Hand-over after the visit to the national postal operator.

They will tender for driverless tunnel tugs for their parcel centres: low vehicles that follow magnetic tape, drive under a loaded cart, catch it with a pin and tow it. Expect 300 a year.

The carts exist and will not change. Each weighs up to 1000 kg and stands on four swivel casters. Starting one on a ramp takes up to 900 N at the coupler. Inside, the side frames are 450 mm apart. They reach down to 150 mm above the floor and run from 550 mm ahead of the coupler to 1100 mm behind it. Clear height is 360 mm. The coupler is a flat plate on the centre line, 150 mm wide and 15 mm thick, its underside 350 mm above the floor, with a slot 34 mm along the travel and 60 mm across, open for 30 mm above. In bends the cart must follow without its frames scraping along the tug.

The floors are dry sealed concrete. The tape is laid, with bends of 1.5 m radius and straight ramps of up to 3 degrees. They want at least 0.7 m/s on the straight, slower in bends, and stops within 15 mm of the mark. Parking bays allow 2.2 m of length, and the workshop hoists 400 kg.

A charge must last an 8 hour shift and be restored within 90 minutes, with nobody plugging anything in. Staff walk the same aisles, so ISO 3691-4 applies. One person must be able to push a dead tug aside on the level, with 200 N at most.

The tender rules out dependence on our service: site fitters with hand tools and that hoist must be able to change the drive and the battery.

We are a general builder of industrial trucks, with welding, machining, sheet and tube work, painting and assembly in house. Outside we have foundries, forges, plastics and rubber moulders, gear and spring makers, electronics assemblers and the usual component dealers.

# The design

**Grip decides the layout**

The cart's 900 N agrees with my own sum: 1000 x 9.81 x sin 3° = 513 N of slope, about 190 N of rolling resistance and 200 N to accelerate at 0.2 m/s². The tug adds its own slope, rolling and acceleration, so the drive wheels must push about 1200 N. The difficulty is a vehicle light enough for a 400 kg hoist that can put 1200 N on the floor.

The obvious layout has two fixed drive wheels at mid-length and casters at both ends. If the casters carry half of a 340 kg tug, the drive wheels keep 1670 N and need a friction of 0.72. I count on 0.7 from a polyurethane rubber tread on dry concrete, so that layout spins. A single steered wheel would need one motor of twice the torque, and a steering motor as well.

I choose a drive unit with two wheels near the front, turning on a vertical swivel, and two fixed wheels at the rear. The drive wheels steer by running at different speeds. I estimate 2270 N on the drive wheels and 1070 N on the rear ones. Towing takes off 900 x 0.358 / 1.134 = 284 N and the slope a little more. That leaves about 1960 N, and 1200 / 1960 = 0.61.

Weight forward is therefore useful. The frame is mild steel, since aluminium would throw away weight the drive wheels need. A steel block of 390 x 120 x 70 mm, 25.7 kg, lies in the nose. Being ahead of the axle it adds 25.7 x 9.81 x 1449 / 1134 = 322 N there; without it the friction would pass 0.7. Behind the drive bay the floor and bulkheads are only 5 mm thick.

**The drive unit**

Wheels of 150 mm at 100 rpm give 0.785 m/s. Each motor gives 1.31 N m x 40 x 0.85 = 44 N m at its wheel, so the pair pushes 2 x 44 / 0.075 = 1170 N rated and twice that at peak. A gearmotor laid across would need 90 mm for brake, motor and encoder and 60 mm for the gearbox, against 122 mm from the centre to the wheel. So the motors lie lengthwise, one ahead of the axle and one behind, on right-angle hypoid gearboxes. The whole unit sweeps a radius of about 196 mm between walls 205 mm from the centre.

The unit hangs on a rocker, so both wheels stay down on uneven concrete. With the rear wheels that makes three supports, and grip does not depend on springs. Four springs of 37 N/mm soften the knocks of floor joints. They let the frame rise by 10 mm but sink by only 2 mm, or the skirt would touch at the foot of a ramp.

The swivel runs in two 32009 tapered roller bearings. Its shaft is hollow, with a 28 mm bore for five cables. It turns only 90 degrees each way, so I need no slip ring: the cables lie in a loop round the axis and take the turn by bending.

The rocker has a price. Only the rear wheels resist heeling, with 1070 x 0.18 = 193 N m, and the tunnel stops me from setting them wider. The motor driver therefore reads the swivel angle and lowers its thrust limit from 1350 N straight ahead to 390 N at 90 degrees, and braking likewise. Beyond 25 degrees the tug runs at 0.2 m/s.

**Catching the cart**

The slot leaves 4 mm along the travel, and the tug may stop 15 mm off. A pin driven up by its motor would jam under the plate. So two tension springs pull the pin up with at least 62 N, and a crank only presses it down. If the pin meets plate, it waits there and rises as the tug creeps on. The crank's throw of 26 mm covers the 48 mm stroke and leaves a 4 mm gap at the top.

The pin is 30 mm hardened shaft. A short bronze land takes the pull under the deck and a ball bushing holds the foot. From the pull to the middle of the land is 53 mm, so the pin sees 900 x 53 / 2651 = 18 MPa, or 24 MPa when a stop with 1600 N makes the cart push with 1194 N.

Four rollers on the deck, 430 mm over their rims, keep the cart in line. They leave 10 mm a side, while the body is 15 mm clear. The slot gives the pin 15 mm a side, so the rollers touch first.

**A welded body with one accurate plate**

At 300 a year I want no press tools. The body is laser-cut and bent S235: two 5 mm channels, floor, tail plate and four bulkheads, which tab into the floor where they stand on it. Most threads are tapped after welding, in jigs.

Welding would spoil the four suspension posts' alignment. They are pressed 20 mm deep into a separate 25 mm bridge, bored in one set-up, then dowelled and screwed under ledges in the frame. The rear axle stands sit on one pad, reamed for both after welding, so the wheels run parallel. Hubs, shafts and bushes are turned, and the treads are moulded onto their hubs. Gearmotors, bearings, battery, drivers and sensors are bought.

The controls sit on the nose, which stands out 320 mm ahead of the cart.

**Power, stops and cables**

A 48 V, 70 Ah pack holds 3360 Wh. At the 380 W I allow on average, that lasts 8.8 hours. Two copper bars in the right side take 70 A from a charging station. Power cables run along the right wall and signals along the left, through grommets in the bulkheads.

Stop button, bumper and scanner first make the motors brake; after 1.2 s the relays cut torque and brake feed. From full speed, 1340 x 0.785² / 2 = 413 J against 1600 N gives 0.26 m. The spring brakes hold 2 x 1 x 40 / 0.075 = 1070 N, against about 690 N on the ramp.

**Assembly and service**

The bridge goes in from below, then the drive unit with its springs; the post bushings follow and are tightened on their posts. To change the drive, a fitter hoists the body by two eye bolts in the bridge and two holes in a rear bulkhead. He parts the five plugs on the bridge, the swivel encoder's plug and a cable clamp, takes off the post ends and bushings, and hoists the body off the unit. Nobody may reach under a body that hangs on the hoist, so two pairs of welded trestles, 300 and 600 mm high, and a 290 mm stand for the drive unit's belly come with the tug. Each pair is made for 400 kg, and trestles and stand alike have feet 700 mm wide. The trestles reach across both sills and are pushed in from the side, one under the sills' front ends and one just ahead of the rear wheels. On the low pair the unit's belly would hang at 286 mm, so its stand takes the weight. The stand must therefore be in place before the body comes down: he pushes it in from the side by the end of its foot, while the sills hang at 340 mm and the drive wheels at 340 - 25 - 10 = 305 mm. Body and unit are both carried before he starts below. The tall pair carries the lifted body before he draws the unit out, which on its stand is 290 + 289 = 579 mm high. The battery comes out upwards after one lid, three leads, two nuts and a clamp.

**Check against the tender**

- Pull of 900 N on 3 degrees: met by the motors, with 1200 N of the driver's 1350 N, above their rated 1170 N only while starting; the grip is to be tested. It needs a dry floor, and on ramps the controller starts at 0.05 m/s², which asks only about 0.5.
- Ramp foot: at ride height the skirt clears by 10 mm, the sills by 7 mm and the tape sensor's guard by 15 - 182 x tan 3° = 5.5 mm. With 10 mm of travel down, the skirt would sink by 10 x 1610 / 1134 = 14 mm and touch. The buffers on the posts therefore leave 2 mm, which lowers it by 2.8 mm; floor joints knock harder for it. The skirt ends 35 mm above the floor: at 30 mm it would have 2 mm left, and 1.5 mm of wear on the drive treads would use that up. The sills keep 7 - 2 x 1480 / 1134 = 4.4 mm. Wear of 2 mm takes 2.6 mm of it, and then the treads are changed. The buffers' own give must still be worked out: 1.4 mm would use up the rest. To be tested.
- Speed: met, 0.785 m/s against 0.7, and 0.76 on worn treads.
- Bends of 1.5 m: met in geometry, with asin(1134 / 1500) = 49 degrees of swivel out of 90, at 0.2 m/s.
- Tunnel: met on the level at ride height. Width is 430 mm of 450. With the pin down, the roller screws stand 348 mm high under 360, and 359 mm with the springs fully extended. That leaves 1 mm for tolerances: the buyer must confirm 360 mm as the least, or the travel must shrink. Over the top of a ramp, tug and cart tilt differently, which takes some of that room: to be tested.
- Coupler: met on the level. The raised pin reaches 375 mm, and 374 mm with the springs fully down; the plate's top is at 365 mm. How much of that a ramp's foot takes must be worked out, once the buyer says where the casters stand. Whether the pin always finds the slot, with 4 mm to spare at a creep, is to be tested.
- Cart following without scraping: to be tested; I have not worked out the rollers' side load.
- Length: met, 1967 mm of 2200 over the button in the tail.
- Mass: met, for a hoist of 400 kg. I specify 320 kg; my estimate is nearer 340, so the specification must be corrected.
- Stopping within 15 mm: to be tested.
- Shift of 8 hours: to be tested. The 380 W is my estimate, and 8.8 hours of it empty the pack. Aged below 8 x 380 / 3360 = 90 % of its capacity, it misses the shift: it must be changed by then, or be larger. Charging takes 70 Ah / 70 A = 1 hour plus the tail of the charge; to be tested. Nobody need plug anything in, but the station that meets the bars still has to be drawn.
- Pushing a dead tug: a button opens the brakes from a standby battery. I expect about 120 N; to be tested.
- Fitters' access: met in layout for the battery; for the drive not shown until the trestles and the belly stand are drawn. Not timed.
- ISO 3691-4: missed. The small scanner that fits the nose is not safety-rated, and the 70 mm bumper does not cover 0.26 m. Full speed among people needs a rated scanner. Its recess in the nose must grow, at the expense of the controls above, and its field must be as wide as the cart and reach beyond a stop down the ramp, 413 / (1600 - 690) = 0.45 m. Braking must be safety-rated too: if the motor driver fails, the tug runs on for 1.2 s, or 0.94 m, before the spring brakes close.

The model below still has the small scanner, and that holds up its release. The trestles and the belly stand are not in it, and still have to be drawn.

design.py (build123d, millimetres) builds the pieces and their assembly, and ends with product, the parts list, where each made piece names the folder of its shop programs. Its other words: bodies: what moves as one, the first standing still; joins: how the copies of a body hold; joints: a tree, each at 0 in the pose drawn; stops: copies that meet at the end of a range; couples: gears, screws, belts and cables; followers: pushed along until they touch; rolls: how it runs on the floor; springs: their two ends; cables: drawn only; order: each copy with the way it comes from, and how far; show: about six seconds of the product at work; along: threaded on before the wire is fixed; carries: the load of its use; yearly: how many are made in a year; spec: the ratings, loads, sizes and flows of such a product; drives: what moves each axis; tools: tool points with their payload; unit: two parts of one bought reducer or screw. Part 1 of 4:

FILE: design.py
"""Tunnel tug AGV, 1000 kg: it follows magnetic tape under a cart and tows it by one pin.

x runs to the right as seen from the front, y from the bumper's tip to the tail, z up from the floor.
"""

from functools import cache
from math import asin, atan2, cos, degrees, radians, sin, tan

from build123d import *


# ---------------------------------------------------------------- body
LENGTH, WIDTH, DECK = 1965, 420, 328
HALF = WIDTH / 2
THIN, SHEET, WALL, SIDE, PLATE = 2, 3, 4, 5, 12  # stock thicknesses; a bend's inside radius is one thickness unless given
SIDE_R = 5
INNER = HALF - SIDE
SILL = 25  # lower edge of the side members
SOLE = SILL + SIDE  # underside of the floor
FLOOR = SOLE + SIDE
FOOT_FLANGE = 30
TOP_FLANGE = 45
SIDE_Y, NOTCH_Y, NOTCH_R = 116, 134, 8  # front edge of a side member, below and in the recess
SILL_Y = 200  # the sills begin here, so that they clear the foot of a 3 degree ramp by 7 and the skirt by 10
TAIL_Y = LENGTH - SIDE
BULKHEAD_Y, BULKHEAD_T = (295, 785, 1020, 1500), (PLATE, PLATE, SIDE, SIDE)  # front faces and thicknesses
BODY_Y = BULKHEAD_Y[0]
UNDER_DECK = DECK - SIDE
FLOOR_HALF = INNER - SIDE_R - 1
TAB_X, TAB_W, TAB_PLAY = 90, 60, 0.2  # bulkhead tabs in the floor
WINDOW_W, WINDOW_Z, WINDOW_R = 270, (85, 200), 20  # hand hole in the two rear bulkheads
SHACKLES, SHACKLE_D = [(s * 110, 303) for s in (-1, 1)], 16  # rear lifting points, in the last bulkhead
TRUNK_X, TRUNK_Z, TRUNK_HOLE, TRUNK_BORE = 171, 232, 44, 36  # cable ways along both walls
RAIL_W, RAIL_T = 60, 8  # lid rails
RAIL_X = INNER - SIDE_R - RAIL_W / 2
RAIL_Z = UNDER_DECK - RAIL_T
LID_GAP, LID_SCREW_X, LID_INSET, LID_NOTCH = 1.5, 153, 35, (8, 14)
LID_HALF = HALF - TOP_FLANGE - LID_GAP
POCKET_D, POCKET_DEPTH = 14, 2  # in the rail under each notch: a lever's tip gets beneath the lid
LID_SEAMS = (BODY_Y, *(y + t / 2 for y, t in zip(BULKHEAD_Y[1:], BULKHEAD_T[1:])), TAIL_Y)
LID_SCREWS = [[(s * LID_SCREW_X, y) for y in (a + LID_INSET, b - LID_INSET) for s in (-1, 1)] for a, b in zip(LID_SEAMS, LID_SEAMS[1:])]
POCKETS = [(LID_HALF - LID_NOTCH[0] - RAIL_X, (a + b) / 2) for a, b in zip(LID_SEAMS, LID_SEAMS[1:])]
VENT_Y, VENT_Z, VENT_L, VENT_W, VENT_PITCH, VENTS = 1860, 200, 110, 6, 14, 7  # air inlet in the left side
FAN_Z, FAN, FAN_T, FAN_PITCH, FAN_WIRE = 230, 80, 25, 71.5, 1.6  # 80 mm fan on the tail plate
FAN_SCREWS = [(a * FAN_PITCH / 2, FAN_Z + b * FAN_PITCH / 2) for a in (-1, 1) for b in (-1, 1)]
RELEASE_AT = (110, 270)  # button in the tail plate that opens the brakes of a dead tug while it is held

# ---------------------------------------------------------------- guide rollers
ROLLER_X, ROLLER_D, ROLLER_H, ROLLER_LIFT = 191.5, 47, 15, 2.5
ROLLER_Y = (400, 1860)
ROLLERS = [(s * ROLLER_X, y) for y in ROLLER_Y for s in (-1, 1)]
STUD_D, STUD_SEAT = 23, 4  # collar, and the bearing's height above the deck
B6002, B6205, B32009 = (15, 32, 9, 20.4), (25, 52, 15, 33.6), (45, 75, 20, 58)  # bore, outside, width, over the inner ring

# ---------------------------------------------------------------- upper nose and controls
RECESS_Z = (147, 207)
NOSE_Y, WALL_Y = 45, 136  # front of the upper nose, and back of the recess
NOSE_R, LEDGE_Z, SLOPE = 40, 260, 8
LEDGE = Plane((0, NOSE_Y, LEDGE_Z), x_dir=(1, 0, 0), z_dir=(0, -sin(radians(SLOPE)), cos(radians(SLOPE))))
WALL_FLANGE = 32
NOSE_SCREWS = [(x, WALL_Y + 20) for x in (-100, -60, 60, 100)]
PANEL_W, PANEL_L, PANEL_R, PANEL_SET = 355, 220, 20, 5
PANEL = Plane(LEDGE.from_local_coords((0, PANEL_SET, SHEET)), x_dir=LEDGE.x_dir, z_dir=LEDGE.z_dir)  # top face, from its front edge
PANEL_SCREWS = [(x, s) for x in (-130, 0, 130) for s in (8, PANEL_L - 8)]
HATCH_W, HATCH_L = 320, 188  # opening under the control plate
SCREEN_AT, SCREEN_W, SCREEN_L, BEZEL_H, GLASS_H = (0, 135), 200, 100, 2.5, 3
SCREEN_CUT = (176, 84)
SCREEN_FOOT, SCREEN_FOOT_X = (24, 8, 4), 85  # at both front corners of the glass
SMALL_HOLE = (-110, 186)
SCREEN_STUDS = [(a * 94, b * 35) for a in (-1, 1) for b in (-1, 1)]
LAMP_AT, LAMP_D, LAMP_H, LAMP_CAP, LAMP_EAR = (0, 42), 50, 9, 30, 35
LAMP_EARS = [(s * LAMP_EAR, 0) for s in (-1, 1)]
BUTTONS_AT, BUTTON_D = [(-130, 78), (-130, 123)], 25
PANEL_HOLE = 22.5  # IEC 60947-5-1 mounting hole
STOP_AT, STOP_D, STOP_STEM, STOP_H = (135, 77), 39, 30, 15
WELL_D, WELL_WALL, WELL_DEPTH, WELL_FLANGE, WELL_PCD = 54, 2.5, 12, 77, 69
WELL_STUDS = [(WELL_PCD / 2 * cos(radians(a)), WELL_PCD / 2 * sin(radians(a))) for a in (60, 180, 300)]

# ---------------------------------------------------------------- recess and lower nose
OPENING_AT, OPENING_D = (-115, 177), 26
SIGHT_D = 36  # in the front bulkhead, behind the opening
HOOD_W, HOOD_BOX, HOOD_Z, HOOD_WINDOW = 111, 70, (148, 203), (159, 179)
HOOD_DEPTH, HOOD_PEAK, HOOD_CHEEK = 60, 12, 22
HOOD_NOSE = [(-HOOD_BOX / 2, -HOOD_DEPTH), (0, -HOOD_DEPTH - HOOD_PEAK), (HOOD_BOX / 2, -HOOD_DEPTH)]
HOOD_RELIEF = (4, 2)  # notches where the front bends meet the window: to each side of a bend, and high
HOOD_SLOT_X, HOOD_SLOT_Z, HOOD_SLOT = 48, (161, 190.5), (20, 5.5)
HOOD_SCREWS = [(s * HOOD_SLOT_X, z) for s in (-1, 1) for z in (162.5, 192)]
SENSOR_Y, SHELF_Z = 106, 120  # line and seat of scanner and antennas
SCANNER_W, SCANNER_H, SCANNER_CONE, SCANNER_SCREW_X = 50, 70, (44, 38), 20
LINK_X, LINK_W, LINK_Z, LINK_T = 134, 63, (138, 202), 24
LINK_SCREWS = [(LINK_X + s * 23.5, z) for s in (-1, 1) for z in (161.5, 194)]
LINK_HOLES = [(LINK_X + s * 35.5, 178) for s in (-1, 1)]
ANTENNA_X, ANTENNA_BASE, COIL_Z, COIL_D, COIL_TURNS, WHIP_D = (-144, -112, -80), 16, (160, 177), 10, 5, 1.6
LEAD_HOLES = {"antennas": (-112, 66, 30), "scanner": (0, 134, 16), "link": (LINK_X, 176, 14)}  # in the recess wall
SKIRT_HALF, SKIRT_CORNER = 204, 35
SKIRT_Z = SOLE + SIDE_R  # its lower edge, level with the side members' front ends
SKIRT_BOW, SKIRT_ANGLE = 900, 11  # radius and half angle of the bowed front
SKIRT_HOLES_X, SKIRT_HOLE_Z, SKIRT_HOLE_D = (-172, -90, 90, 172), 45, 3.3
SHELF_LIP, SHELF_LIP_W = 30, 300
SHELF_SCREWS = [(x, SHELF_Z - 19) for x in (-122, -45, 45, 122)]
BUMPER_Z, BUMPER_H, BUMPER_NOSE, BUMPER_W = 79, 40, 24, 430
BUMPER_T = 70
BUMPER_SCREWS = (-9.5, -3.5, 3.5, 9.5)  # degrees along the bow
SKIRT_Y = BUMPER_T

# ---------------------------------------------------------------- drive unit (y is measured from its axis)
DRIVE_Y = 546
WHEEL_D = 150
AXLE_Z = WHEEL_D / 2
WHEEL_X, WHEEL_W, CROWN = 144.5, 45, 4.5
HUB_D, HUB_DISH, HUB_DISH_D = 126, 13, 106
WHEEL_IN = WHEEL_X - WHEEL_W / 2
HUB_FACE = WHEEL_IN + WHEEL_W - HUB_DISH
OUTPUT_D, OUTPUT_T, PILOT, WHEEL_PCD = 64, 12, (32, 4), 50  # the gearbox's output flange, which carries the wheel
WHEEL_SCREWS = [(WHEEL_PCD / 2 * cos(radians(a)), WHEEL_PCD / 2 * sin(radians(a))) for a in range(0, 360, 60)]
BOX_Z, BELLY_T, BOX_HALF = 21, 10, 119
BELLY_SCREWS = [(x, BOX_Z + BELLY_T / 2) for x in (-111.5, -45, 45, 111.5)]
BLOCK_X, BLOCK_Y, BLOCK_Z = 58, 45, (BOX_Z + BELLY_T, 116)  # axle block
SPIGOT_D, SPIGOT = 52, 4  # it centres a gearbox on the block
GEAR_SCREWS = [(a * 32, AXLE_Z + b * 32) for a in (-1, 1) for b in (-1, 1)]
END_SCREWS = [(s * 28, z) for s in (-1, 1) for z in (43, 105)]
END_DOWELS, DOWEL_DEPTH = [(0, 43), (0, 105)], 12
DOWEL_EASED = 6.2  # of two dowels, one places a piece and the other, in this wider hole, only keeps it from turning
END_HALF, END_WING, END_TOP = 56, 36, 156
END_THREAD = 18  # depth of the M8 in every shaft's end
SLIP = 0.03  # play of a sliding fit, taken off the shaft
TIGHT = 0.02  # interference of the tapered bearings' seats (m5, P6)
POST_TIGHT = 0.04  # a post's bore in the bridge is H7 on a size this far under the post's (R7)
RING_TIGHT = 0.025  # likewise the seat of a ball bearing whose outer ring turns (M7); these bearings have C3 clearance
EASE = 0.01  # play of a standing shaft in a ball bearing (g6)
MOTOR_X, MOTOR_Z, MOTOR_D = 89, 66, 100
GEAR_X, GEAR_Y, GEAR_H, RATIO = (BLOCK_X, 118), 44, 84, 40
MOTOR_Y, ENCODER_Y = (82, 137), 148
BRAKE_Y, BRAKE_D = 58, 62  # the brake lies between gearbox and motor, 85 from the tape sensor
MOTOR_BOLT, MOTOR_BOLTS = 45, [(MOTOR_X + 43 * sin(radians(a)), MOTOR_Z - 43 * cos(radians(a))) for a in (0, 120, 240)]
WASHER_D = 33  # end washers
ROCKER_Z, PIVOT_D, BUSH_D, BUSH_FLANGE = 136, 16, 20, (28, 2)
PIVOT_L, PIVOT_SUNK, BUSH_TIGHT, BUSH_PLAY = 25, 9, 0.06, 0.1  # the bush closes in when it is pressed
FOOT_D, FOOT_Z, FOOT_Y, TUNNEL, MOUTH = 110, (119, 162), 42.7, (30, 146), 0.8  # swivel shaft's foot
ROCK = 3.3  # degrees until the foot meets the block
SHAFT_BORE, SEAL_D, SEAL_H, NECK_D, SHAFT_TOP = 28, 55, 8, 38, 279
STOP_R, STOP_M = 40, 12  # a screw's head limits the swivel
SWIVEL = 90  # degrees each way
CARRIER_Z = (166, 166 + PLATE)
CONE_Z = (187, 215)  # undersides of the tapered bearings
HOUSING_D, HOUSING_FLANGE, HOUSING_PCD, HOUSING_SHOULDER = 102, 140, 122, 67
HOUSING_TOP = CONE_Z[1] + B32009[2]
HOUSING_SCREWS = [(HOUSING_PCD / 2 * cos(radians(a)), HOUSING_PCD / 2 * sin(radians(a))) for a in range(30, 390, 60)]
NUT_H, NILOS, ANGLE_Z, ANGLE_D, ANGLE_LEG = 10, 0.3, (249, 263), 77, 44.5  # lock nut, the dust ring under it, and angle encoder
ANGLE_SOCKET = (-52, sum(ANGLE_Z) / 2)  # x and z of the encoder's M12 socket
SEAT_TOP, THREAD_TOP = HOUSING_TOP - 4, HOUSING_TOP + NUT_H + 2  # ends of the bearings' seat and of the nut's thread
POST_X, POST_Y, POST_D, POST_SUNK = 120, 195, 30, 20  # pressed into the bridge at their full diameter
POSTS = [(a * POST_X, b * POST_Y) for a in (-1, 1) for b in (-1, 1)]
GUIDE30 = (30, 45, 123, 74, 10, 60)  # the posts' plain bearing unit: bore, outside, length, flange, its thickness, bolt circle
LAND, LAND_PLAY, LAND_RELIEF = 30, 0.06, 33  # its bronze bushes, one in each end, take the drive's pitching as a couple: 1.5 MPa at the motors' peak, of 29 allowed
BUSHING_STUB = (GUIDE30[2] - GUIDE30[4]) / 2  # the posts' have the flange in the middle
TRAVEL, DIP = 10, 2  # of the suspension: the body's way up, and its way down, which is short for the foot of a ramp
SPOT, POST_SEAT, BUSHING_SEAT = 1, 64, 80  # depth and diameters of the faces milled under bridge and carrier, which centre the springs and keep the bushings parallel
BRIDGE_Z, BRIDGE_T, BRIDGE_W = 255, 25, 310  # BRIDGE_Z is the springs' seat
BAY_END, BRIDGE_GAP = BULKHEAD_Y[1] - DRIVE_Y, 3  # from the axis to either bulkhead, and the bridge's play there
BRIDGE_TOP = BRIDGE_Z - SPOT + BRIDGE_T
BRIDGE_HOLE, BRIDGE_NOTCH = 124, (105, 30)  # for the swivel's head, and for its encoder's plug
SUPPORT, SUPPORT_TAB, SUPPORT_SLOT = (200, 40), (55, 10), 4  # a ledge on each bulkhead rests on the bridge; its tabs' place and length; its slots' spare length
SUPPORT_Y, SUPPORT_DOWEL = BAY_END - SUPPORT[1] / 2, (12, 24)
SUPPORT_SCREWS = [(s * 75, SUPPORT_Y) for s in (-1, 1)]
EYE_BOLTS = [(s * 60, -170) for s in (-1, 1)]  # front lifting points, tapped for eye bolts DIN 580 M12
VANE_T, VANE_HUB, VANE_R = 8, 54, 44  # the cable arm: it turns the cables with the shaft, so none twists in the bore
VANE_Z = SHAFT_TOP - VANE_T
LOOP_R, LOOP_Z, LOOP_BEND, CLIP_BORE = 115, 297, 55, 22  # 600 of cable lie round the axis like a clock spring, and take the swivel by bending
LOOP_START = 40  # radius of the loop's first bend, behind the arm's clamp
M23_THREAD, M23_AXIS, M23_BARREL = (20, 10), 25, 38  # a motor's angled socket: thread in the bridge, height of its barrel and reach
M23_PLUG, M23_GRIP = (28, 78), 16  # its plug: across the nut, length with the gland, and how far it goes on
M23_TAIL = M23_BARREL - M23_GRIP + M23_PLUG[1]
M12_THREAD, M12_BARREL, M12_AXIS, M12_TAIL = (16, 8), 15, 29, 32  # a signal socket's thread in the bridge and its height; height and reach of its angled plug's lead
GLAND_PITCH = 1.5
POWER_SOCKETS = [(-50, 148, 0), (-50, 182, 0)]  # on the bridge, outside the loop: x, y and the plug's turn from +x; left and right motor
SIGNAL_SOCKETS = [(128, 68, -102), (128, 103, -125), (128, 138, -135)]  # right and left encoder, and tape sensor
BUSHING_Z = CARRIER_Z[0] + SPOT - GUIDE30[4]
POST_Z = BUSHING_Z - BUSHING_STUB - TRAVEL
SPRING_D, SPRING_WIRE, SPRING_COILS, SPRING_FREE = 62, 7, 4, 89  # 37 N/mm each under 180 kg of body
SPRING_L = BRIDGE_Z - CARRIER_Z[1]
SWING_GAP, SWING_Z = 260, 40  # the sills are cut away where the unit turns
GUARD_W, GUARD_Z = 150, (15, 62)
GUARD_Y, GUARD_WING = -182, 13
TAPE_SENSOR, TAPE_Z = (120, 18, 40), 28
SHIELD_Y, SHIELD_W, SHIELD_H = GUARD_Y + THIN + TAPE_SENSOR[1], 140, 48  # mild steel between the sensor and the left motor
ARM_W, ARM_Z, ARM_ENDS, ARM_R = 60, 60, (30, 94), 7
ARM_SCREWS, TAPE_SCREWS = [(s * 14, 83) for s in (-1, 1)], [(s * 20, 39) for s in (-1, 1)]

# ---------------------------------------------------------------- rear wheels
REAR_Y, ARCH_R, WELL_X = 1680, 85, 150  # the wheel's arch, and the inner wall of its box
COVER_GAP, COVER_Z, COVER_SPIGOT = 2.5, 35, 24  # a plate closes each arch
REAR_X, REAR_W, REAR_TREAD, REAR_HUB_D = 180, 50, 36, 120
PAD_L, PAD_T, PAD_WINDOW = 110, 10, (44, 100)  # welded across the floor under both stands, and the floor's openings beneath them
PAD_TOP = FLOOR + PAD_T
STAND_X, STAND_L, STAND_H, STAND_PITCH, STAND_SUNK = (95, 145), 96, 50, 66, 11
STAND_DOWELS, DRIFT_D = [(s * 15, s * 40) for s in (-1, 1)], 5.8  # they set a wheel's toe, and are driven out from above
STAND_MID = sum(STAND_X) / 2
STAND_SCREWS = [(a * STAND_MID, REAR_Y + b * STAND_PITCH / 2) for a in (-1, 1) for b in (-1, 1)]
STUB_D, STUB_COLLAR, HUB_BORE = 27, 33, 44
CIRCLIP = (55, 2, 2.15)  # DIN 472 for a bore of 52: groove, ring and groove width

# ---------------------------------------------------------------- tow pin unit (y is measured from the pin)
PIN_D, PIN_PROUD, PIN_EDGE = 30, 47, 5
PIN_Y, STROKE = 870, 48
PIN_PLATE_Z, PIN_PLATE_W = 293, 220
BAR_W, BAR_H, BAR_L = 30, 20, 260  # cross bars
BAR_Y = (BULKHEAD_Y[1] + PLATE + BAR_W / 2, BULKHEAD_Y[2] - BAR_W / 2)
BAR_SCREW_X = 80
PIN_SCREWS = [(s * BAR_SCREW_X, y - PIN_Y) for s in (-1, 1) for y in BAR_Y]
SLIDE_Z, SLIDE_H, SLIDE_BOSS, SLIDE_HALF, SLIDE_Y = 140, 25, 27, 76, (20, 37)  # pin block
SLIDE_MID, SLIDE_TOP = SLIDE_Z + SLIDE_H / 2, SLIDE_Z + SLIDE_H
BUFFER_D, PIN_BUFFER = 44, 25  # polyurethane buffers; the pin's stops it when the springs throw it up
BARREL_D, BARREL_FLANGE, BARREL_PCD, BARREL_LIP = 58, 88, 72, (32, 3)  # pin housing: its one bore centres wiper and bushing
CAP_T, CAP_HOLE = 8, 32
BARREL_Z = (SLIDE_TOP + PIN_BUFFER, DECK - CAP_T)
KB30 = (30, 47, 68)  # the pin's ball bushing: bore, outside, length
WIPER_Z = (BARREL_Z[0] + BARREL_LIP[1] + KB30[2], BARREL_Z[1] - 0.2)
WIPER_LAND, WIPER_RELIEF, SCRAPER = 20, 31, (40, 5)  # the scraper lies below the lowered pin's rounded edge
PIN_BORE, WIPER_BORE = PIN_D + SLIP, PIN_D + 0.08  # the pin is ground shaft as sold, so the play is in the bores
GROOVE_D, GROOVE_W = 28, 14  # the set screw bears here, and leaves 6 mm to set the height
BRACKET_Y, BRACKET_W, BRACKET_Z, BRACKET_LIP = 56, 200, 85, 56
BRACKET_SCREWS = [(x, BRACKET_Y + 38) for x in (-85, -50, 50, 85)]
GUIDE_X, GUIDE_D, GUIDE_PLAY, OVERRUN, HEADROOM = 45, 8, 0.3, 2, 5  # shoulder screws in slots, and the slots' spare length below and above
CRANK_GAP = 4  # between roller and block at the top, more than the buffer gives
THROW, FOLLOWER_D, FOLLOWER_W, CRANK_Y, CRANK_SHAFT = (STROKE + CRANK_GAP) / 2, 16, 11, (39, 55), 14
FOLLOWER_SHANK, FOLLOWER_STUD = 8, 16  # KR16: a plain shank 6 h7, then M6 to the stud's end
KEY, KEY_L, KEY_DEPTH, HUB_KEYWAY = 5, 14, 3, 2.3  # DIN 6885 B 5 x 5, and its keyways in the shaft and in the crank
CRANK_R = (16, 9)  # round the shaft and round the stud
CRANK_Z = SLIDE_TOP + CRANK_GAP + FOLLOWER_D / 2 - THROW
WORM_BOX, WORM_CAN, WORM_CAN_X = (72, 54, 80), (52, 85), -22  # the pin's gearbox, and the motor that stands on it
WORM_SCREWS = [(a * 20, CRANK_Z + b * 20) for a in (-1, 1) for b in (-1, 1)]
PULL_D, PULL_WIRE, PULL_COILS, PULL_TENSION = 22, 2.2, 36, 17  # tension springs, close wound with an initial tension in N
PULL_FREE = PULL_COILS * PULL_WIRE + 2 * (PULL_D - PULL_WIRE)
PULL_X, PULL_GAP, PULL_Z, ANCHOR_ROW = 64, 1.5, SLIDE_Z + 11, (280, 272)  # the coils hang clear of the bracket, and end above the block
PULL_Y = BRACKET_Y - PULL_GAP - PULL_D / 2
ANCHOR_D, ANCHOR_GROOVE, ANCHOR_TIP = 4, PULL_WIRE + 0.4, 3.5  # an anchor's groove, across and wide, and from its middle to the tip
BLOCK_ANCHOR_L, BRACKET_ANCHOR_L = PULL_Y - SLIDE_Y[1] + ANCHOR_TIP, BRACKET_Y - PULL_Y + ANCHOR_TIP
HOOK = (ANCHOR_D + PULL_WIRE) / 2  # from an anchor's axis to the middle of the wire
PULL_L = ANCHOR_ROW[0] - PULL_Z + 2 * HOOK
STRIKER_Z, STRIKER_OUT = SLIDE_Z + 18, 10
LIMIT_X = SLIDE_HALF + STRIKER_OUT + 3
LIMITS = [(LIMIT_X, STRIKER_Z), (LIMIT_X, STRIKER_Z - STROKE)]
CART_EYE = (-75, 0)  # sensor that looks up for the cart's reflector
READER_AT, READER, READER_PITCH = (-90, 905), (60, 80, 30), 104  # tag reader
READER_RIM, READER_PLATE = 40, (170, 204)  # no steel lies within this rim: the reader sits on an acetal plate under a window in the floor
READER_SCREWS = [(0, s * READER_PITCH / 2) for s in (-1, 1)]
WINDOW_SCREWS = [(a * 70, b * 92) for a in (-1, 1) for b in (-1, 1)]

# ---------------------------------------------------------------- battery and electrics
BATTERY_Y, BATTERY = 1266, (260, 400, 220)
BATTERY_Z = FLOOR + SHEET
BATTERY_TOP = BATTERY_Z + BATTERY[2]
BATTERY_LIP, TIE_Y, TIE_L, CLAMP = 28, 218, 260, (40, 20, 2)
BATTERY_SCREWS = [(a * 105, b * 216) for a in (-1, 1) for b in (-1, 1)]
TRAY_Y, TRAY_W, TRAY_L, TRAY_Z, TRAY_FOOT = 1736, 270, 370, 108, 30
TRAY_SCREWS = [(a * 100, b * (TRAY_L / 2 + 18)) for a in (-1, 1) for b in (-1, 1)]
UNITS = {  # on the tray, the floor or the traction weight: x, y, then width, length and height of the case
    "Motor driver": (-68, 1812, 120, 170, 48), "Converter": (-92, 1635, 70, 110, 36), "Main contactor": (-5, 1605, 54, 54, 66),
    "Minus bar": (20, 1715, 24, 70, 22), "Fuse": (105, 1615, 36, 80, 28), "Isolator": (96, 1738, 66, 76, 56), "Charge contactor": (80, 1862, 54, 54, 66),
    "Precharge unit": (56, 1612, 40, 70, 36), "Fuse block": (22, 1835, 40, 80, 30), "Pin fuse": (-38, 1679, 20, 30, 22),
    "Brake unit": (134, 905, 60, 120, 50), "Pin driver": (60, 938, 60, 70, 36),
    "Radio": (-170, 230, 50, 84, 28), "Voice unit": (-120, 230, 44, 84, 44), "Safety relay": (122, 230, 45, 84, 70), "Field relay": (171, 230, 45, 84, 70)}
KNOB_D = 44  # the isolator's, flush in the tail lid
EAR, EAR_T = 14, 4  # mounting ear at each end of a case
UNIT_SCREWS = {name: [(x, y + s * (length + EAR) / 2) for s in (-1, 1)] for name, (x, y, _, length, _) in UNITS.items()}
NOSE_UNITS, FLOOR_UNITS = ("Radio", "Voice unit", "Safety relay", "Field relay"), ("Brake unit", "Pin driver")
TRAY_UNITS = tuple(name for name in UNITS if name not in NOSE_UNITS + FLOOR_UNITS)
NOSE_FLOOR = SOLE + WALL
WEIGHT_Y, WEIGHT = 231, (390, 120, 70)  # traction weight ahead of the drive wheels, which then carry 2270 N
WEIGHT_TOP = NOSE_FLOOR + WEIGHT[2]
WEIGHT_SCREWS = [(a * 120, WEIGHT_Y + b * 30) for a in (-1, 1) for b in (-1, 1)]
CHARGE_Y, CHARGE_Z, CHARGE_PAD, CHARGE_FLANGE, CHARGE_T = 1860, 165, (140, 76), (172, 104), 12
CHARGE_BAR, CHARGE_PITCH, CHARGE_STUD = (120, 22, 8), 38, 40
SLEEVE_D, SLEEVE_FLANGE, SLEEVE_TIGHT, BAR_FLOAT = 12, (18, 3), 0.05, 0.1  # bar, copper sleeve and lug are clamped metal on metal; a bar stands clear of its pocket's floor
LUG_T, LUG_OFFSET, LUG_L, CONTACT_NUT, DISC = 2, 13, 24, (6, 10, 5.2), (6.4, 14, 1.5)  # angled cable lug, nut, and conical washer pressed flat
CHARGE_SCREWS = [(a * 78, b * 44) for a in (-1, 1) for b in (-1, 1)]
CHARGE_STUDS = [(a * CHARGE_STUD, b * CHARGE_PITCH / 2) for b in (1, -1) for a in (-1, 1)]
BOARD_Y, BOARD, BOARD_T, STANDOFF = 224, (190, 110), 1.6, 12
BOARD_Z = WEIGHT_TOP + STANDOFF
BOARD_HOLES = [(x, y) for x in (-82, 0, 82) for y in (-31, 31)]
REAR_PLUGS = ("tape", "swivel", "pin up", "pin down", "cart", "crank", "reader", "battery", "driver", "charge", "pin driver", "supply")
FRONT_PLUGS = ("radio", "voice", "start", "reset", "scanner", "screen", "lamp", "link", "safety", "field")
PLUGS = {name: ((k - (len(row) - 1) / 2) * pitch, y) for row, pitch, y in ((REAR_PLUGS, 15, 46), (FRONT_PLUGS, 18, -46)) for k, name in enumerate(row)}

# ---------------------------------------------------------------- threads
PITCH = {3: 0.5, 4: 0.7, 5: 0.8, 6: 1, 8: 1.25, 10: 1.5, 12: 1.75}
TAP_DRILL = {3: 2.5, 4: 3.3, 5: 4.2, 6: 5, 8: 6.8, 10: 8.5, 12: 10.2}
CLEAR = {3: 3.4, 4: 4.5, 5: 5.5, 6: 6.6, 8: 9, 10: 11}
CAP_D = {3: 5.5, 4: 7, 5: 8.5, 6: 10, 8: 13, 10: 16, 12: 18}  # ISO 4762
BUTTON_HEAD = {3: 5.7, 4: 7.6, 5: 9.5, 6: 10.5, 8: 14}  # ISO 7380
WASHERS = {5: (5.3, 10, 1), 6: (6.4, 12, 1.6), 10: (10.5, 20, 2)}  # ISO 7089
SUNK = 2.24  # ISO 10642: the head over the thread's diameter
CLINCH_HOLE = 6.4

UP, DOWN, RIGHT, LEFT, BACK, FRONT = (0, 0, 1), (0, 0, -1), (1, 0, 0), (-1, 0, 0), (0, 1, 0), (0, -1, 0)
ON, UNDER = (Align.CENTER, Align.CENTER, Align.MIN), (Align.CENTER, Align.CENTER, Align.MAX)
CUT, KEEP = Mode.SUBTRACT, Mode.INTERSECT


# ================================================================ planes, sketches and features
def level(z):
    return Plane.XY.offset(z)


def across(y):
    """The plane at y, with x and z on it. It faces the front."""
    return Plane.XZ.offset(-y)


def along(x):
    """The plane at x, with y and z on it. It faces right."""
    return Plane.YZ.offset(x)


def seats(plane, spots, flip=False):
    """Places on a plane, their z pointing out of it (or, with flip, into it)."""
    return [plane.location * Pos(*spot) * Rot(180 * flip, 0, 0) for spot in spots]


def shifted(spots, by):
    return [(a + by[0], b + by[1]) for a, b in spots]


def bolt_circle(d, at=(0, 0)):
    return [(at[0] + d / 2 * cos(radians(a)), at[1] + d / 2 * sin(radians(a))) for a in (45, 135, 225, 315)]


def outline(plane, *corners):
    """A polygon. A corner's third number rounds it, or if negative chamfers it."""
    points = [c[:2] for c in corners]
    area = sum(a[0] * b[1] - a[1] * b[0] for a, b in zip(points, points[1:] + points[:1]))
    with BuildSketch(plane) as sketch:
        Polygon(*(points if area > 0 else points[::-1]), align=None)
        for a, b, size in (c for c in corners if len(c) == 3):
            corner = sketch.vertices().sort_by_distance((a, b, 0))[0]
            fillet(corner, size) if size > 0 else chamfer(corner, -size)
    return sketch.sketch


def rounded(plane, w, h, r, *spots):
    """Rectangles with round corners; slots, if r is half the smaller side."""
    with BuildSketch(plane) as sketch:
        with Locations(*(spots or [(0, 0)])):
            if 2 * r == min(w, h):
                SlotOverall(max(w, h), min(w, h), rotation=90 * (h > w))
            else:
                RectangleRounded(w, h, r) if r else Rectangle(w, h)
    return sketch.sketch


def folded(plane, points, t, radii=None):
    """The section of a bent sheet. points follow one face, the metal lies to their left, radii are inside the bends."""
    points = [Vector(*p) for p in points]
    ways = [(b - a).normalized() for a, b in zip(points, points[1:])]
    lefts = [Vector(-w.Y, w.X) for w in ways]
    faces = [[[points[0] + lefts[0] * depth]] for depth in (0, t)]
    for k, r in enumerate(radii or [t] * (len(points) - 2)):
        turn = atan2(ways[k].cross(ways[k + 1]).Z, ways[k].dot(ways[k + 1]))
        reach = r + t if turn > 0 else -r
        centre = points[k + 1] - ways[k] * (reach * tan(turn / 2)) + lefts[k] * reach
        for face, depth in zip(faces, (0, t)):
            face.append([centre - n * (reach - depth) for n in (lefts[k], (lefts[k] + lefts[k + 1]).normalized(), lefts[k + 1])])
    for face, depth in zip(faces, (0, t)):
        face.append([points[-1] + lefts[-1] * depth])
    chain = [link[::-1] for link in faces[1]][::-1]
    chain = faces[0] + chain
    with BuildSketch(plane) as sketch:
        with BuildLine():
            for link, after in zip(chain, chain[1:] + chain[:1]):
                if len(link) == 3:
                    ThreePointArc(*link)
                Line(link[-1], after[0])
        make_face()
    return sketch.sketch


def block(x, y, z, mode=Mode.ADD):
    """A box between two x, two y and two z."""
    with Locations((sum(x) / 2, sum(y) / 2, sum(z) / 2)):
        Box(abs(x[1] - x[0]), abs(y[1] - y[0]), abs(z[1] - z[0]), mode=mode)


def bosses(places, d, height):
    with Locations(*places):
        Cylinder(d / 2, height, align=ON)


def holes(places, d, depth):
    with Locations(*places):
        Cylinder(d / 2, depth, align=UNDER, mode=CUT)


def blind_threads(places, m, depth):
    """Tapped holes, drilled three pitches deeper."""
    holes(places, m, depth)
    holes(places, TAP_DRILL[m], depth + 3 * PITCH[m])


def lead_ins(places, d, size):
    with Locations(*places):
        Cone(d / 2, d / 2 + size, size, align=UNDER, mode=CUT)


def countersinks(places, m, depth):
    holes(places, CLEAR[m], depth)
    lead_ins(places, CLEAR[m], (SUNK * m - CLEAR[m]) / 2)


def counterbores(places, m, depth, sunk):
    holes(places, CLEAR[m], depth)
    holes(places, CAP_D[m] + 1, sunk)


def turned(*corners):
    """Revolves a half section of (radius, z) about z."""
    revolve(outline(Plane.XZ, *corners), Axis.Z)


# ================================================================ welded frame
@cache
def side_member():
    """The right channel, its outer face on x = 0."""
    low, high = RECESS_Z
    with BuildPart() as part:
        section = folded(across(SIDE_Y), [(-FOOT_FLANGE, SILL), (0, SILL), (0, DECK), (-TOP_FLANGE, DECK)], SIDE, [SIDE_R] * 2)
        extrude(section, TAIL_Y - SIDE_Y, dir=BACK)
        nose = outline(along(0), (0, low - 2 * NOTCH_R), (SIDE_Y, low - 2 * NOTCH_R), (SIDE_Y, low, NOTCH_R), (NOTCH_Y, low, NOTCH_R), (NOTCH_Y, high), (BODY_Y, high), (BODY_Y, DECK + 1), (0, DECK + 1))
        extrude(nose, TOP_FLANGE, dir=LEFT, mode=CUT)
        block((-TOP_FLANGE, 0), (SIDE_Y, SILL_Y), (SILL, SOLE + SIDE_R), CUT)
        extrude(rounded(along(0), SWING_GAP, 2 * SWING_Z, SIDE, (DRIVE_Y, 0)), TOP_FLANGE, dir=LEFT, mode=CUT)
        extrude(rounded(along(0), 2 * ARCH_R, 2 * (AXLE_Z + ARCH_R), ARCH_R, (REAR_Y, 0)), TOP_FLANGE, dir=LEFT, mode=CUT)  # wheel arch
        holes(seats(level(DECK), [(ROLLER_X - HALF, y) for y in ROLLER_Y]), CLEAR[8], SIDE)
    return part.part


def make_right_side():
    with BuildPart() as part:
        add(side_member())
        extrude(rounded(along(0), CHARGE_PAD[0] + 1, CHARGE_PAD[1] + 1, 6.5, (CHARGE_Y, CHARGE_Z)), SIDE, dir=LEFT, mode=CUT)
        countersinks(seats(along(0), shifted(CHARGE_SCREWS, (CHARGE_Y, CHARGE_Z))), 5, SIDE)
    return part.part


def make_left_side():
    blank = mirror(side_member(), Plane.YZ)
    with BuildPart() as part:
        add(blank)
        vents = [(VENT_Y, VENT_Z + (k - (VENTS - 1) / 2) * VENT_PITCH) for k in range(VENTS)]
        extrude(rounded(along(0), VENT_L, VENT_W, VENT_W / 2, *vents), SIDE, dir=RIGHT, mode=CUT)
    return part.part


def make_floor_plate():
    top = level(SIDE)
    with BuildPart() as part:
        extrude(rounded(level(0), 2 * FLOOR_HALF, TAIL_Y - BULKHEAD_Y[1], 0, (0, (TAIL_Y + BULKHEAD_Y[1]) / 2)), SIDE)
        for y, t in zip(BULKHEAD_Y[1:], BULKHEAD_T[1:]):
            extrude(rounded(level(0), TAB_W + TAB_PLAY, t + TAB_PLAY, 0, *[(s * TAB_X, y + t / 2) for s in (-1, 1)]), SIDE, mode=CUT)
        wells = [(s * FLOOR_HALF, REAR_Y) for s in (-1, 1)]
        extrude(rounded(level(0), 2 * (FLOOR_HALF - WELL_X), 2 * ARCH_R, 10, *wells), SIDE, mode=CUT)
        extrude(rounded(level(0), *PAD_WINDOW, 3, *[(s * STAND_MID, REAR_Y) for s in (-1, 1)]), SIDE, mode=CUT)
        extrude(rounded(level(0), READER[0] + 2 * READER_RIM, READER[1] + 2 * READER_RIM, 10, READER_AT), SIDE, mode=CUT)
        holes(seats(top, [spot for name in FLOOR_UNITS for spot in UNIT_SCREWS[name]]), 4, SIDE)
        holes(seats(top, shifted(WINDOW_SCREWS, READER_AT)), 5, SIDE)
        holes(seats(top, shifted(BATTERY_SCREWS, (0, BATTERY_Y)) + shifted(TRAY_SCREWS, (0, TRAY_Y))), 6, SIDE)
        holes(seats(top, [(0, BATTERY_Y + s * TIE_Y) for s in (-1, 1)]), 8, SIDE)
    return part.part


def make_axle_pad():
    top = level(PAD_T)
    with BuildPart() as part:
        Box(2 * STAND_X[1], PAD_L, PAD_T, align=ON)
        holes(seats(top, shifted(STAND_SCREWS, (0, -REAR_Y))), 10, PAD_T)
        holes(seats(top, [spot for s in (-1, 1) for spot in shifted(STAND_DOWELS, (s * STAND_MID, 0))]), 6, PAD_T)
    return part.part


def bulkhead(t, foot, *openings):
    """A cross wall with notches for the rails; foot is the right half of its lower edge."""
    notch = RAIL_X - RAIL_W / 2 - TAB_PLAY
    right = [*foot, (INNER, RAIL_Z), (notch, RAIL_Z), (notch, UNDER_DECK)]
    with BuildPart() as part:
        extrude(outline(across(0), *right, *[(-x, *rest) for x, *rest in right[::-1]]), t, dir=BACK)
        for opening in openings:
            extrude(opening, t, dir=BACK, mode=CUT)
        holes(seats(across(0), [(s * TRUNK_X, TRUNK_Z) for s in (-1, 1)]), TRUNK_HOLE, t)
    return part.part


def support_slots():
    return rounded(across(0), TAB_W + TAB_PLAY, PLATE + TAB_PLAY, 0, *[(s * SUPPORT_TAB[0], BRIDGE_TOP + PLATE / 2) for s in (-1, 1)])


def make_front_bulkhead():
    """It keeps what the drive wheels throw up off the controller."""
    with BuildSketch(across(0)) as sight, Locations(OPENING_AT):
        Circle(SIGHT_D / 2)
    return bulkhead(BULKHEAD_T[0], [(INNER, SOLE, -SIDE_R - 1)], sight.sketch, support_slots())


def tabbed_foot():
    a, b, tip = TAB_X - TAB_W / 2, TAB_X + TAB_W / 2, SOLE + 1
    return [(a, FLOOR), (a, tip, -1), (b, tip, -1), (b, FLOOR), (INNER, FLOOR)]


def make_splash_bulkhead():
    """It keeps what the drive wheels throw up out of the bays behind."""
    return bulkhead(BULKHEAD_T[1], tabbed_foot(), support_slots())


def make_bulkhead():
    with BuildSketch(across(0)) as eyes, Locations(*SHACKLES):
        Circle(SHACKLE_D / 2)
    window = rounded(across(0), WINDOW_W, WINDOW_Z[1] - WINDOW_Z[0], WINDOW_R, (0, sum(WINDOW_Z) / 2))
    return bulkhead(BULKHEAD_T[2], tabbed_foot(), window, eyes.sketch)


def make_tail_plate():
    with BuildPart() as part:
        extrude(rounded(across(0), WIDTH, DECK - SILL, SIDE + SIDE_R, (0, (DECK + SILL) / 2)), SIDE, dir=BACK)
        for k, length in enumerate((72, 66, 44)):
            rows = {(0, FAN_Z + s * k * VENT_PITCH) for s in (-1, 1)}
            extrude(rounded(across(0), length, VENT_W, VENT_W / 2, *rows), SIDE, dir=BACK, mode=CUT)
        countersinks(seats(across(SIDE), FAN_SCREWS, True), 4, SIDE)
        holes(seats(across(0), [RELEASE_AT]), PANEL_HOLE, SIDE)
    return part.part


def make_lid_rail():
    """The right one; turned over, it is the left one."""
    with BuildPart() as part:
        extrude(rounded(across(BODY_Y), RAIL_W, RAIL_T, 0), TAIL_Y - BODY_Y, dir=BACK)
        top = level(RAIL_T / 2)
        holes(seats(top, [(x - RAIL_X, y) for lid in LID_SCREWS for x, y in lid if x > 0]), 5, RAIL_T)
        holes(seats(top, [(ROLLER_X - RAIL_X, y) for y in ROLLER_Y]), 8, RAIL_T)
        holes(seats(top, POCKETS), POCKET_D, POCKET_DEPTH)
        with Locations(*seats(top.offset(-POCKET_DEPTH), POCKETS)):  # the drill's point
            Cone(0, POCKET_D / 2, 0.3 * POCKET_D, align=UNDER, mode=CUT)
    return part.part


def make_bridge_ledge():
    """The rear one, in the drive unit's axes; its underside is z = 0. The body's weight presses it on the bridge."""
    (w, depth), (x, tab), dowel = SUPPORT, SUPPORT_TAB, SUPPORT_DOWEL[0] + TAB_PLAY
    a, b = x - TAB_W / 2, x + TAB_W / 2
    right = [(a, BAY_END), (a, BAY_END + tab, -1), (b, BAY_END + tab, -1), (b, BAY_END), (w / 2, BAY_END), (w / 2, BAY_END - depth, 10)]
    with BuildPart() as part:
        extrude(outline(level(0), *right, *[(-x, *rest) for x, *rest in right[::-1]]), PLATE)
        extrude(rounded(level(0), CLEAR[10], CLEAR[10] + SUPPORT_SLOT, CLEAR[10] / 2, *SUPPORT_SCREWS), PLATE, mode=CUT)
        extrude(rounded(level(0), dowel, dowel + SUPPORT_SLOT, dowel / 2, (0, SUPPORT_Y)), PLATE, mode=CUT)
    return part.part


def make_bridge():
    """Machined loose, and screwed under the ledges. Its underside is z = 0."""
    top, (reach, wide), bore = level(BRIDGE_T), BRIDGE_NOTCH, POST_D - POST_TIGHT
    with BuildPart() as part:
        extrude(rounded(level(0), BRIDGE_W, 2 * (BAY_END - BRIDGE_GAP), 10), BRIDGE_T)
        holes([top.location], BRIDGE_HOLE, BRIDGE_T)
        extrude(rounded(level(0), reach, wide, wide / 2, (-reach / 2, 0)), BRIDGE_T, mode=CUT)
        holes(seats(level(0), POSTS, True), POST_SEAT, SPOT)
        holes(seats(level(SPOT), POSTS, True), bore, POST_SUNK)
        lead_ins(seats(level(SPOT), POSTS, True), bore, 0.5)
        holes(seats(top, POSTS), CLEAR[8], BRIDGE_T)
        holes(seats(top, [(x, s * y) for x, y in SUPPORT_SCREWS for s in (-1, 1)]), 10, BRIDGE_T)
        holes(seats(top, [(0, s * SUPPORT_Y) for s in (-1, 1)]), SUPPORT_DOWEL[0], BRIDGE_T)
        holes(seats(top, EYE_BOLTS), 12, BRIDGE_T)
        holes(seats(top, [at[:2] for at in POWER_SOCKETS]), M23_THREAD[0], BRIDGE_T)  # M20 x 1.5
        holes(seats(top, [at[:2] for at in SIGNAL_SOCKETS]), M12_THREAD[0], BRIDGE_T)  # M16 x 1.5
        blind_threads(seats(top, [(LOOP_R, 0)]), 5, 10)
    return part.part


def make_cross_bar():
    with BuildPart() as part:
        Box(BAR_L, BAR_W, BAR_H, align=UNDER)
        holes(seats(level(0), [(s * BAR_SCREW_X, 0) for s in (-1, 1)]), 8, BAR_H)
    return part.part


def make_recess_wall():
    """Back of the recess, floor of the nose and seat of the upper nose, in one sheet."""
    top = RECESS_Z[1]
    with BuildPart() as part:
        section = folded(along(0), [(WALL_Y + WALL_FLANGE, top), (WALL_Y, top), (WALL_Y, SOLE), (BODY_Y, SOLE)], WALL)
        extrude(section, INNER, both=True)
        for s in (-1, 1):  # the floor clears the bends of the sills
            block((s * FLOOR_HALF, s * INNER), (SILL_Y - 2, BODY_Y), (SOLE, NOSE_FLOOR), CUT)
        wall, floor = across(WALL_Y), level(NOSE_FLOOR)
        holes(seats(wall, [OPENING_AT]), OPENING_D, WALL)
        for x, z, d in LEAD_HOLES.values():
            holes(seats(wall, [(x, z)]), d, WALL)
        holes(seats(wall, HOOD_SCREWS + LINK_SCREWS), 4, WALL)
        holes(seats(wall, LINK_HOLES), CLEAR[3], WALL)
        holes(seats(wall, SHELF_SCREWS), 6, WALL)  # wide, to line the skirt up with the sills
        holes(seats(level(top), NOSE_SCREWS), CLINCH_HOLE, WALL)
        holes(seats(floor, WEIGHT_SCREWS), CLEAR[8], WALL)
    return part.part

def make_traction_weight():
    """It stands on z = 0, and carries the controller and the nose's units."""
    top = level(WEIGHT[2])
    with BuildPart() as part:
        Box(*WEIGHT, align=ON)
        blind_threads(seats(level(0), shifted(WEIGHT_SCREWS, (0, -WEIGHT_Y)), True), 8, 15)
        blind_threads(seats(top, shifted(BOARD_HOLES, (0, BOARD_Y - WEIGHT_Y))), 3, 8)
        blind_threads(seats(top, shifted([spot for name in NOSE_UNITS for spot in UNIT_SCREWS[name]], (0, -WEIGHT_Y))), 4, 10)
    return part.part


def make_wheel_wall():
    """Inner wall of the right rear wheel's box; its outer face is x = 0."""
    with BuildPart() as part:
        y, top = ARCH_R + THIN, AXLE_Z + ARCH_R + THIN
        extrude(outline(along(0), (-y, FLOOR), (y, FLOOR), (y, top, 2 * THIN), (-y, top, 2 * THIN)), THIN, dir=LEFT)
        holes(seats(along(0), [(0, AXLE_Z)]), STUB_COLLAR + 3, THIN)
    return part.part


def make_wheel_box():
    top = AXLE_Z + ARCH_R
    with BuildPart() as part:
        extrude(folded(along(0), [(-ARCH_R, FLOOR), (-ARCH_R, top), (ARCH_R, top), (ARCH_R, FLOOR)], THIN), INNER - WELL_X)
    return part.part


# ================================================================ lids
def lid(k):
    """The lid over bay k, its top on z = 0."""
    (a, b), x = LID_SEAMS[k:k + 2], LID_HALF
    with BuildPart() as part:
        extrude(rounded(level(0), 2 * x, b - a - 2 * LID_GAP, 2, (0, (a + b) / 2)), -SIDE)
        countersinks(seats(level(0), LID_SCREWS[k]), 5, SIDE)
        extrude(rounded(level(0), 2 * LID_NOTCH[0], LID_NOTCH[1], 2, (x, (a + b) / 2)), -SIDE, mode=CUT)  # for a lever
    return part.part


def make_drive_lid():
    return lid(0)


def make_pin_lid():
    blank = lid(1)
    with BuildPart() as part:
        add(blank)
        holes([Pos(0, PIN_Y)], BARREL_FLANGE + 4, SIDE)
        holes([Pos(CART_EYE[0], PIN_Y + CART_EYE[1])], 22, SIDE)
    return part.part


def make_battery_lid():
    return lid(2)


def make_tail_lid():
    blank = lid(3)
    with BuildPart() as part:
        add(blank)
        holes([Pos(*UNITS["Isolator"][:2])], KNOB_D + 2 * LID_GAP, SIDE)
    return part.part


# ================================================================ upper nose
def ledge_z(y, below=0):
    """Height of the ledge at y, or of a plane so far below it."""
    return LEDGE_Z + (y - NOSE_Y) * tan(radians(SLOPE)) - below / cos(radians(SLOPE))


def make_nose_band():
    with BuildPart() as nose:
        extrude(outline(level(RECESS_Z[1]), (-HALF, BODY_Y), (-HALF, NOSE_Y, NOSE_R), (HALF, NOSE_Y, NOSE_R), (HALF, BODY_Y)), DECK - RECESS_Z[1])
        split(bisect_by=LEDGE.offset(-SHEET), keep=Keep.BOTTOM)
    walls = nose.faces().filter_by(lambda f: abs(f.normal_at().Z) < 0.01 and f.normal_at().Y < 0.01)
    with BuildPart() as part:
        thicken(walls, -SHEET)
    return part.part


def make_nose_top():
    """The sloping ledge, bent up at its back into the front of the body."""
    face = BODY_Y - SHEET
    start = LEDGE.from_local_coords((0, 0, -SHEET))
    with BuildPart() as part:
        extrude(folded(along(0), [(start.Y, start.Z), (BODY_Y, ledge_z(BODY_Y, SHEET)), (BODY_Y, DECK)], SHEET), HALF, both=True)
        corners = part.edges().filter_by(lambda e: abs(e.length - SHEET) < 0.01 and abs(abs(e.center().X) - HALF) < 0.01)
        fillet(corners.filter_by(lambda e: e.center().Y < NOSE_Y + 1), NOSE_R)
        fillet(part.edges().filter_by(Axis.Y).filter_by(lambda e: e.center().Z > DECK - 1 and e.center().Y > face), SIDE + SIDE_R)
        seat = PANEL.offset(-SHEET)
        extrude(rounded(seat, HATCH_W, HATCH_L, 10, (0, PANEL_L / 2)), -SHEET, mode=CUT)
        holes(seats(seat, [STOP_AT]), WELL_FLANGE + 2, SHEET)
        holes(seats(seat, PANEL_SCREWS), 3, SHEET)
    return part.part


def make_nose_base():
    x, y, r, back = HALF - SHEET, NOSE_Y + SHEET, NOSE_R - SHEET, WALL_Y + WALL_FLANGE
    with BuildPart() as part:
        plan = outline(level(0), (-x, BODY_Y), (-x, y, r), (x, y, r), (x, BODY_Y), (x - 15, BODY_Y), (x - 15, back, 10), (15 - x, back, 10), (15 - x, BODY_Y))
        extrude(plan, SHEET)
        extrude(rounded(level(0), CLEAR[5], CLEAR[5] + 4, CLEAR[5] / 2, *NOSE_SCREWS), SHEET, mode=CUT)
    return part.part


def make_control_plate():
    top = level(0)
    with BuildPart() as part:
        extrude(rounded(top, PANEL_W, PANEL_L, PANEL_R, (0, PANEL_L / 2)), -SHEET)
        extrude(rounded(top, SCREEN_CUT[0] + 1, SCREEN_CUT[1] + 1, 2, SCREEN_AT), -SHEET, mode=CUT)
        holes(seats(top, [*shifted(SCREEN_STUDS, SCREEN_AT), SMALL_HOLE]), CLEAR[3], SHEET)
        holes(seats(top, [LAMP_AT]), LAMP_D + 0.5, SHEET)
        holes(seats(top, BUTTONS_AT), PANEL_HOLE, SHEET)
        holes(seats(top, [STOP_AT]), WELL_D, SHEET)
        holes(seats(top, shifted(WELL_STUDS, STOP_AT)), 3, SHEET)
        countersinks(seats(top, PANEL_SCREWS + shifted(LAMP_EARS, LAMP_AT)), 3, SHEET)
    return part.part


def make_stop_well():
    inside, outside, bottom = WELL_D / 2, WELL_D / 2 + WELL_WALL, -WELL_DEPTH - SHEET
    with BuildPart() as part:
        turned((inside, 0), (WELL_FLANGE / 2, 0), (WELL_FLANGE / 2, -SHEET), (outside, -SHEET), (outside, bottom, -0.5), (PANEL_HOLE / 2, bottom), (PANEL_HOLE / 2, -WELL_DEPTH), (inside, -WELL_DEPTH))
        holes(seats(level(0), WELL_STUDS), CLEAR[3], SHEET)
    return part.part


# ================================================================ lower nose
def skirt_plan(inset=0):
    """Corners of the skirt's outer face, or of a face so far inside it, with their radii."""
    a = radians(SKIRT_ANGLE)
    tip = SKIRT_Y + SKIRT_BOW - (SKIRT_BOW - inset) / cos(a)
    x = SKIRT_HALF - inset
    knee = tip + x * tan(a)
    return [(-x, WALL_Y), (-x, knee, SKIRT_CORNER - inset), (0, tip, SKIRT_BOW - inset), (x, knee, SKIRT_CORNER - inset), (x, WALL_Y)]


def on_bow(angle, z, inset=0):
    """A place on the skirt's bow, its z pointing out of the vehicle."""
    return Pos(0, SKIRT_Y + SKIRT_BOW, z) * Rot(0, 0, angle) * Pos(0, inset - SKIRT_BOW, 0) * Rot(90, 0, 0)


def make_skirt():
    plan = skirt_plan()
    with BuildPart() as part:
        extrude(folded(level(SKIRT_Z), [p[:2] for p in plan], THIN, [p[2] - THIN for p in plan[1:-1]]), RECESS_Z[0] - SKIRT_Z, dir=UP)
        holes([on_bow(degrees(asin(x / SKIRT_BOW)), SKIRT_HOLE_Z, -1) for x in SKIRT_HOLES_X], SKIRT_HOLE_D, THIN + 2)
        holes([on_bow(a, BUMPER_Z, -1) for a in BUMPER_SCREWS], CLEAR[4], THIN + 2)
        holes([on_bow(-6.5, BUMPER_Z, -1)], 8, THIN + 2)  # the bumper's lead
    return part.part


def make_skirt_cover():
    with BuildPart() as part:
        extrude(outline(level(0), *skirt_plan(THIN)), -THIN)
        for x, w, depth in ((0, SCANNER_W, WALL_Y - SENSOR_Y + SCANNER_W / 2), (LINK_X, LINK_W, LINK_T)):
            extrude(rounded(level(0), w + 2, 2 * depth + 2, 2, (x, WALL_Y)), -THIN, mode=CUT)
        holes(seats(level(0), [(x, SENSOR_Y) for x in ANTENNA_X]), ANTENNA_BASE + 2, THIN)
    return part.part


def make_skirt_shelf():
    with BuildPart() as part:
        extrude(outline(level(0), *skirt_plan(THIN)), -SHEET)
        block((-HALF, HALF), (WALL_Y - 3 * SHEET, WALL_Y), (-SHEET, 0), CUT)
        extrude(folded(along(0), [(WALL_Y, -SHELF_LIP), (WALL_Y, 0), (SENSOR_Y, 0)], SHEET), SHELF_LIP_W / 2, both=True)
        holes(seats(level(0), [(x, SENSOR_Y) for x in ANTENNA_X]), CLEAR[8], SHEET)
        holes(seats(level(0), [(s * SCANNER_SCREW_X, SENSOR_Y) for s in (-1, 1)]), CLEAR[3], SHEET)
        holes(seats(across(WALL_Y - SHEET), shifted(SHELF_SCREWS, (0, -SHELF_Z))), CLINCH_HOLE, SHEET)
    return part.part


def hood_reliefs(z):
    """The sections of both front bends at z, cut square to the sheet."""
    corner, reach = Vector(*HOOD_NOSE[2]), HOOD_RELIEF[0]
    way = (Vector(*HOOD_NOSE[1]) - corner).normalized()
    inward, front, side = Vector(way.Y, -way.X), corner + way * reach, corner + Vector(0, reach)
    points = [side + Vector(1, 0), side - Vector(THIN + 1, 0), front + inward * (THIN + 1), front - inward, corner + Vector(1, -1)]
    return [outline(level(z), *[(s * p.X, p.Y) for p in points]) for s in (-1, 1)]


def make_scanner_hood():
    """Its flanges lie on y = 0."""
    w, x = HOOD_W / 2, HOOD_BOX / 2
    with BuildPart() as part:
        plan = folded(level(HOOD_Z[0]), [(-w, -THIN), (-x, -THIN), *HOOD_NOSE, (x, -THIN), (w, -THIN)], THIN)
        extrude(plan, HOOD_Z[1] - HOOD_Z[0], dir=UP)
        fillet(part.edges().filter_by(Axis.Y).filter_by(lambda e: abs(e.center().X) > w - 0.1), 3)
        block((-x, x), (-HOOD_DEPTH - HOOD_PEAK, -HOOD_CHEEK), (HOOD_Z[0], HOOD_WINDOW[1]), CUT)
        for relief in hood_reliefs(HOOD_WINDOW[1]):
            extrude(relief, HOOD_RELIEF[1], mode=CUT)
        slots = [(s * HOOD_SLOT_X, z) for s in (-1, 1) for z in HOOD_SLOT_Z]
        extrude(rounded(across(0), HOOD_SLOT[1], HOOD_SLOT[0], HOOD_SLOT[1] / 2, *slots), THIN, mode=CUT)
    return part.part


def make_hood_sill():
    # the band under the window is bent by itself and welded to the hood's cheeks
    x = HOOD_BOX / 2
    with BuildPart() as part:
        extrude(folded(level(HOOD_Z[0]), [(-x, -HOOD_CHEEK), *HOOD_NOSE, (x, -HOOD_CHEEK)], THIN), HOOD_WINDOW[0] - HOOD_Z[0], dir=UP)
        for relief in hood_reliefs(HOOD_WINDOW[0]):
            extrude(relief, -HOOD_RELIEF[1], mode=CUT)
    return part.part


def make_axle_block():
    with BuildPart() as part:
        block((-BLOCK_X, BLOCK_X), (-BLOCK_Y, BLOCK_Y), BLOCK_Z)
        for s in (-1, 1):
            side, end = along(s * BLOCK_X), across(s * BLOCK_Y)
            seat = seats(side, [(0, AXLE_Z)], s < 0)
            holes(seat, SPIGOT_D, SPIGOT + 1)
            lead_ins(seat, SPIGOT_D, 0.5)
            blind_threads(seats(side, GEAR_SCREWS, s < 0), 6, 14)
            blind_threads(seats(end, END_SCREWS, s > 0), 8, 15)
            holes(seats(end, END_DOWELS, s > 0), 6, DOWEL_DEPTH)
    return part.part


def make_end_plate():
    """It lies between y = 0 and the block; the rear one is turned round."""
    right = [(BOX_HALF, BOX_Z), (BOX_HALF, END_WING, 3), (END_HALF, END_WING, 5), (END_HALF, BLOCK_Z[1], 10), (20, END_TOP, 10)]
    face = across(0)
    with BuildPart() as part:
        extrude(outline(face, *right, *[(-x, *rest) for x, *rest in right[::-1]]), PLATE, dir=BACK)
        holes(seats(face, [(0, ROCKER_Z)]), BUSH_D, PLATE)
        holes(seats(face, END_SCREWS), CLEAR[8], PLATE)
        holes(seats(face, END_DOWELS[:1]), DOWEL_EASED, PLATE)
        holes(seats(face, END_DOWELS[1:]), 6, PLATE)
        holes(seats(face, ARM_SCREWS), 5, PLATE)
        holes(seats(face, BELLY_SCREWS), CLEAR[4], PLATE)
    return part.part


def make_belly_plate():
    with BuildPart() as part:
        block((-BOX_HALF, BOX_HALF), (-BLOCK_Y, BLOCK_Y), (BOX_Z, BOX_Z + BELLY_T))
        for s in (-1, 1):
            blind_threads(seats(across(s * BLOCK_Y), BELLY_SCREWS, s > 0), 4, 10)
    return part.part


def make_rocker_bush():
    bore, outside, (flange, t) = (PIVOT_D + BUSH_PLAY) / 2, (BUSH_D + BUSH_TIGHT) / 2, BUSH_FLANGE
    with BuildPart() as part:
        turned((bore, -t, -0.5), (flange / 2, -t), (flange / 2, 0), (outside, 0), (outside, PLATE, -0.5), (bore, PLATE, -0.5))
    return part.part


def make_drive_hub():
    """Its inner face is z = 0."""
    face, bore = WHEEL_W - HUB_DISH, PILOT[0] / 2
    with BuildPart() as part:
        turned((bore, 0, -0.5), (HUB_D / 2, 0), (HUB_D / 2, WHEEL_W), (HUB_DISH_D / 2, WHEEL_W, -1), (HUB_DISH_D / 2, face, 2), (bore, face))
        holes(seats(level(face), WHEEL_SCREWS), CLEAR[6], face)
    return part.part


def make_drive_tread():
    r, inside = WHEEL_D / 2, HUB_D / 2
    with BuildPart() as part:
        with BuildSketch(Plane.XZ) as section:
            with BuildLine():
                ThreePointArc((r - CROWN, 0), (r, WHEEL_W / 2), (r - CROWN, WHEEL_W))
                Polyline((r - CROWN, WHEEL_W), (inside, WHEEL_W), (inside, 0), (r - CROWN, 0))
            make_face()
            fillet(section.vertices().group_by(Axis.X)[-1], 3)
        revolve(axis=Axis.Z)
    return part.part


def make_end_washer():
    return ring(CLEAR[8], WASHER_D, SIDE)
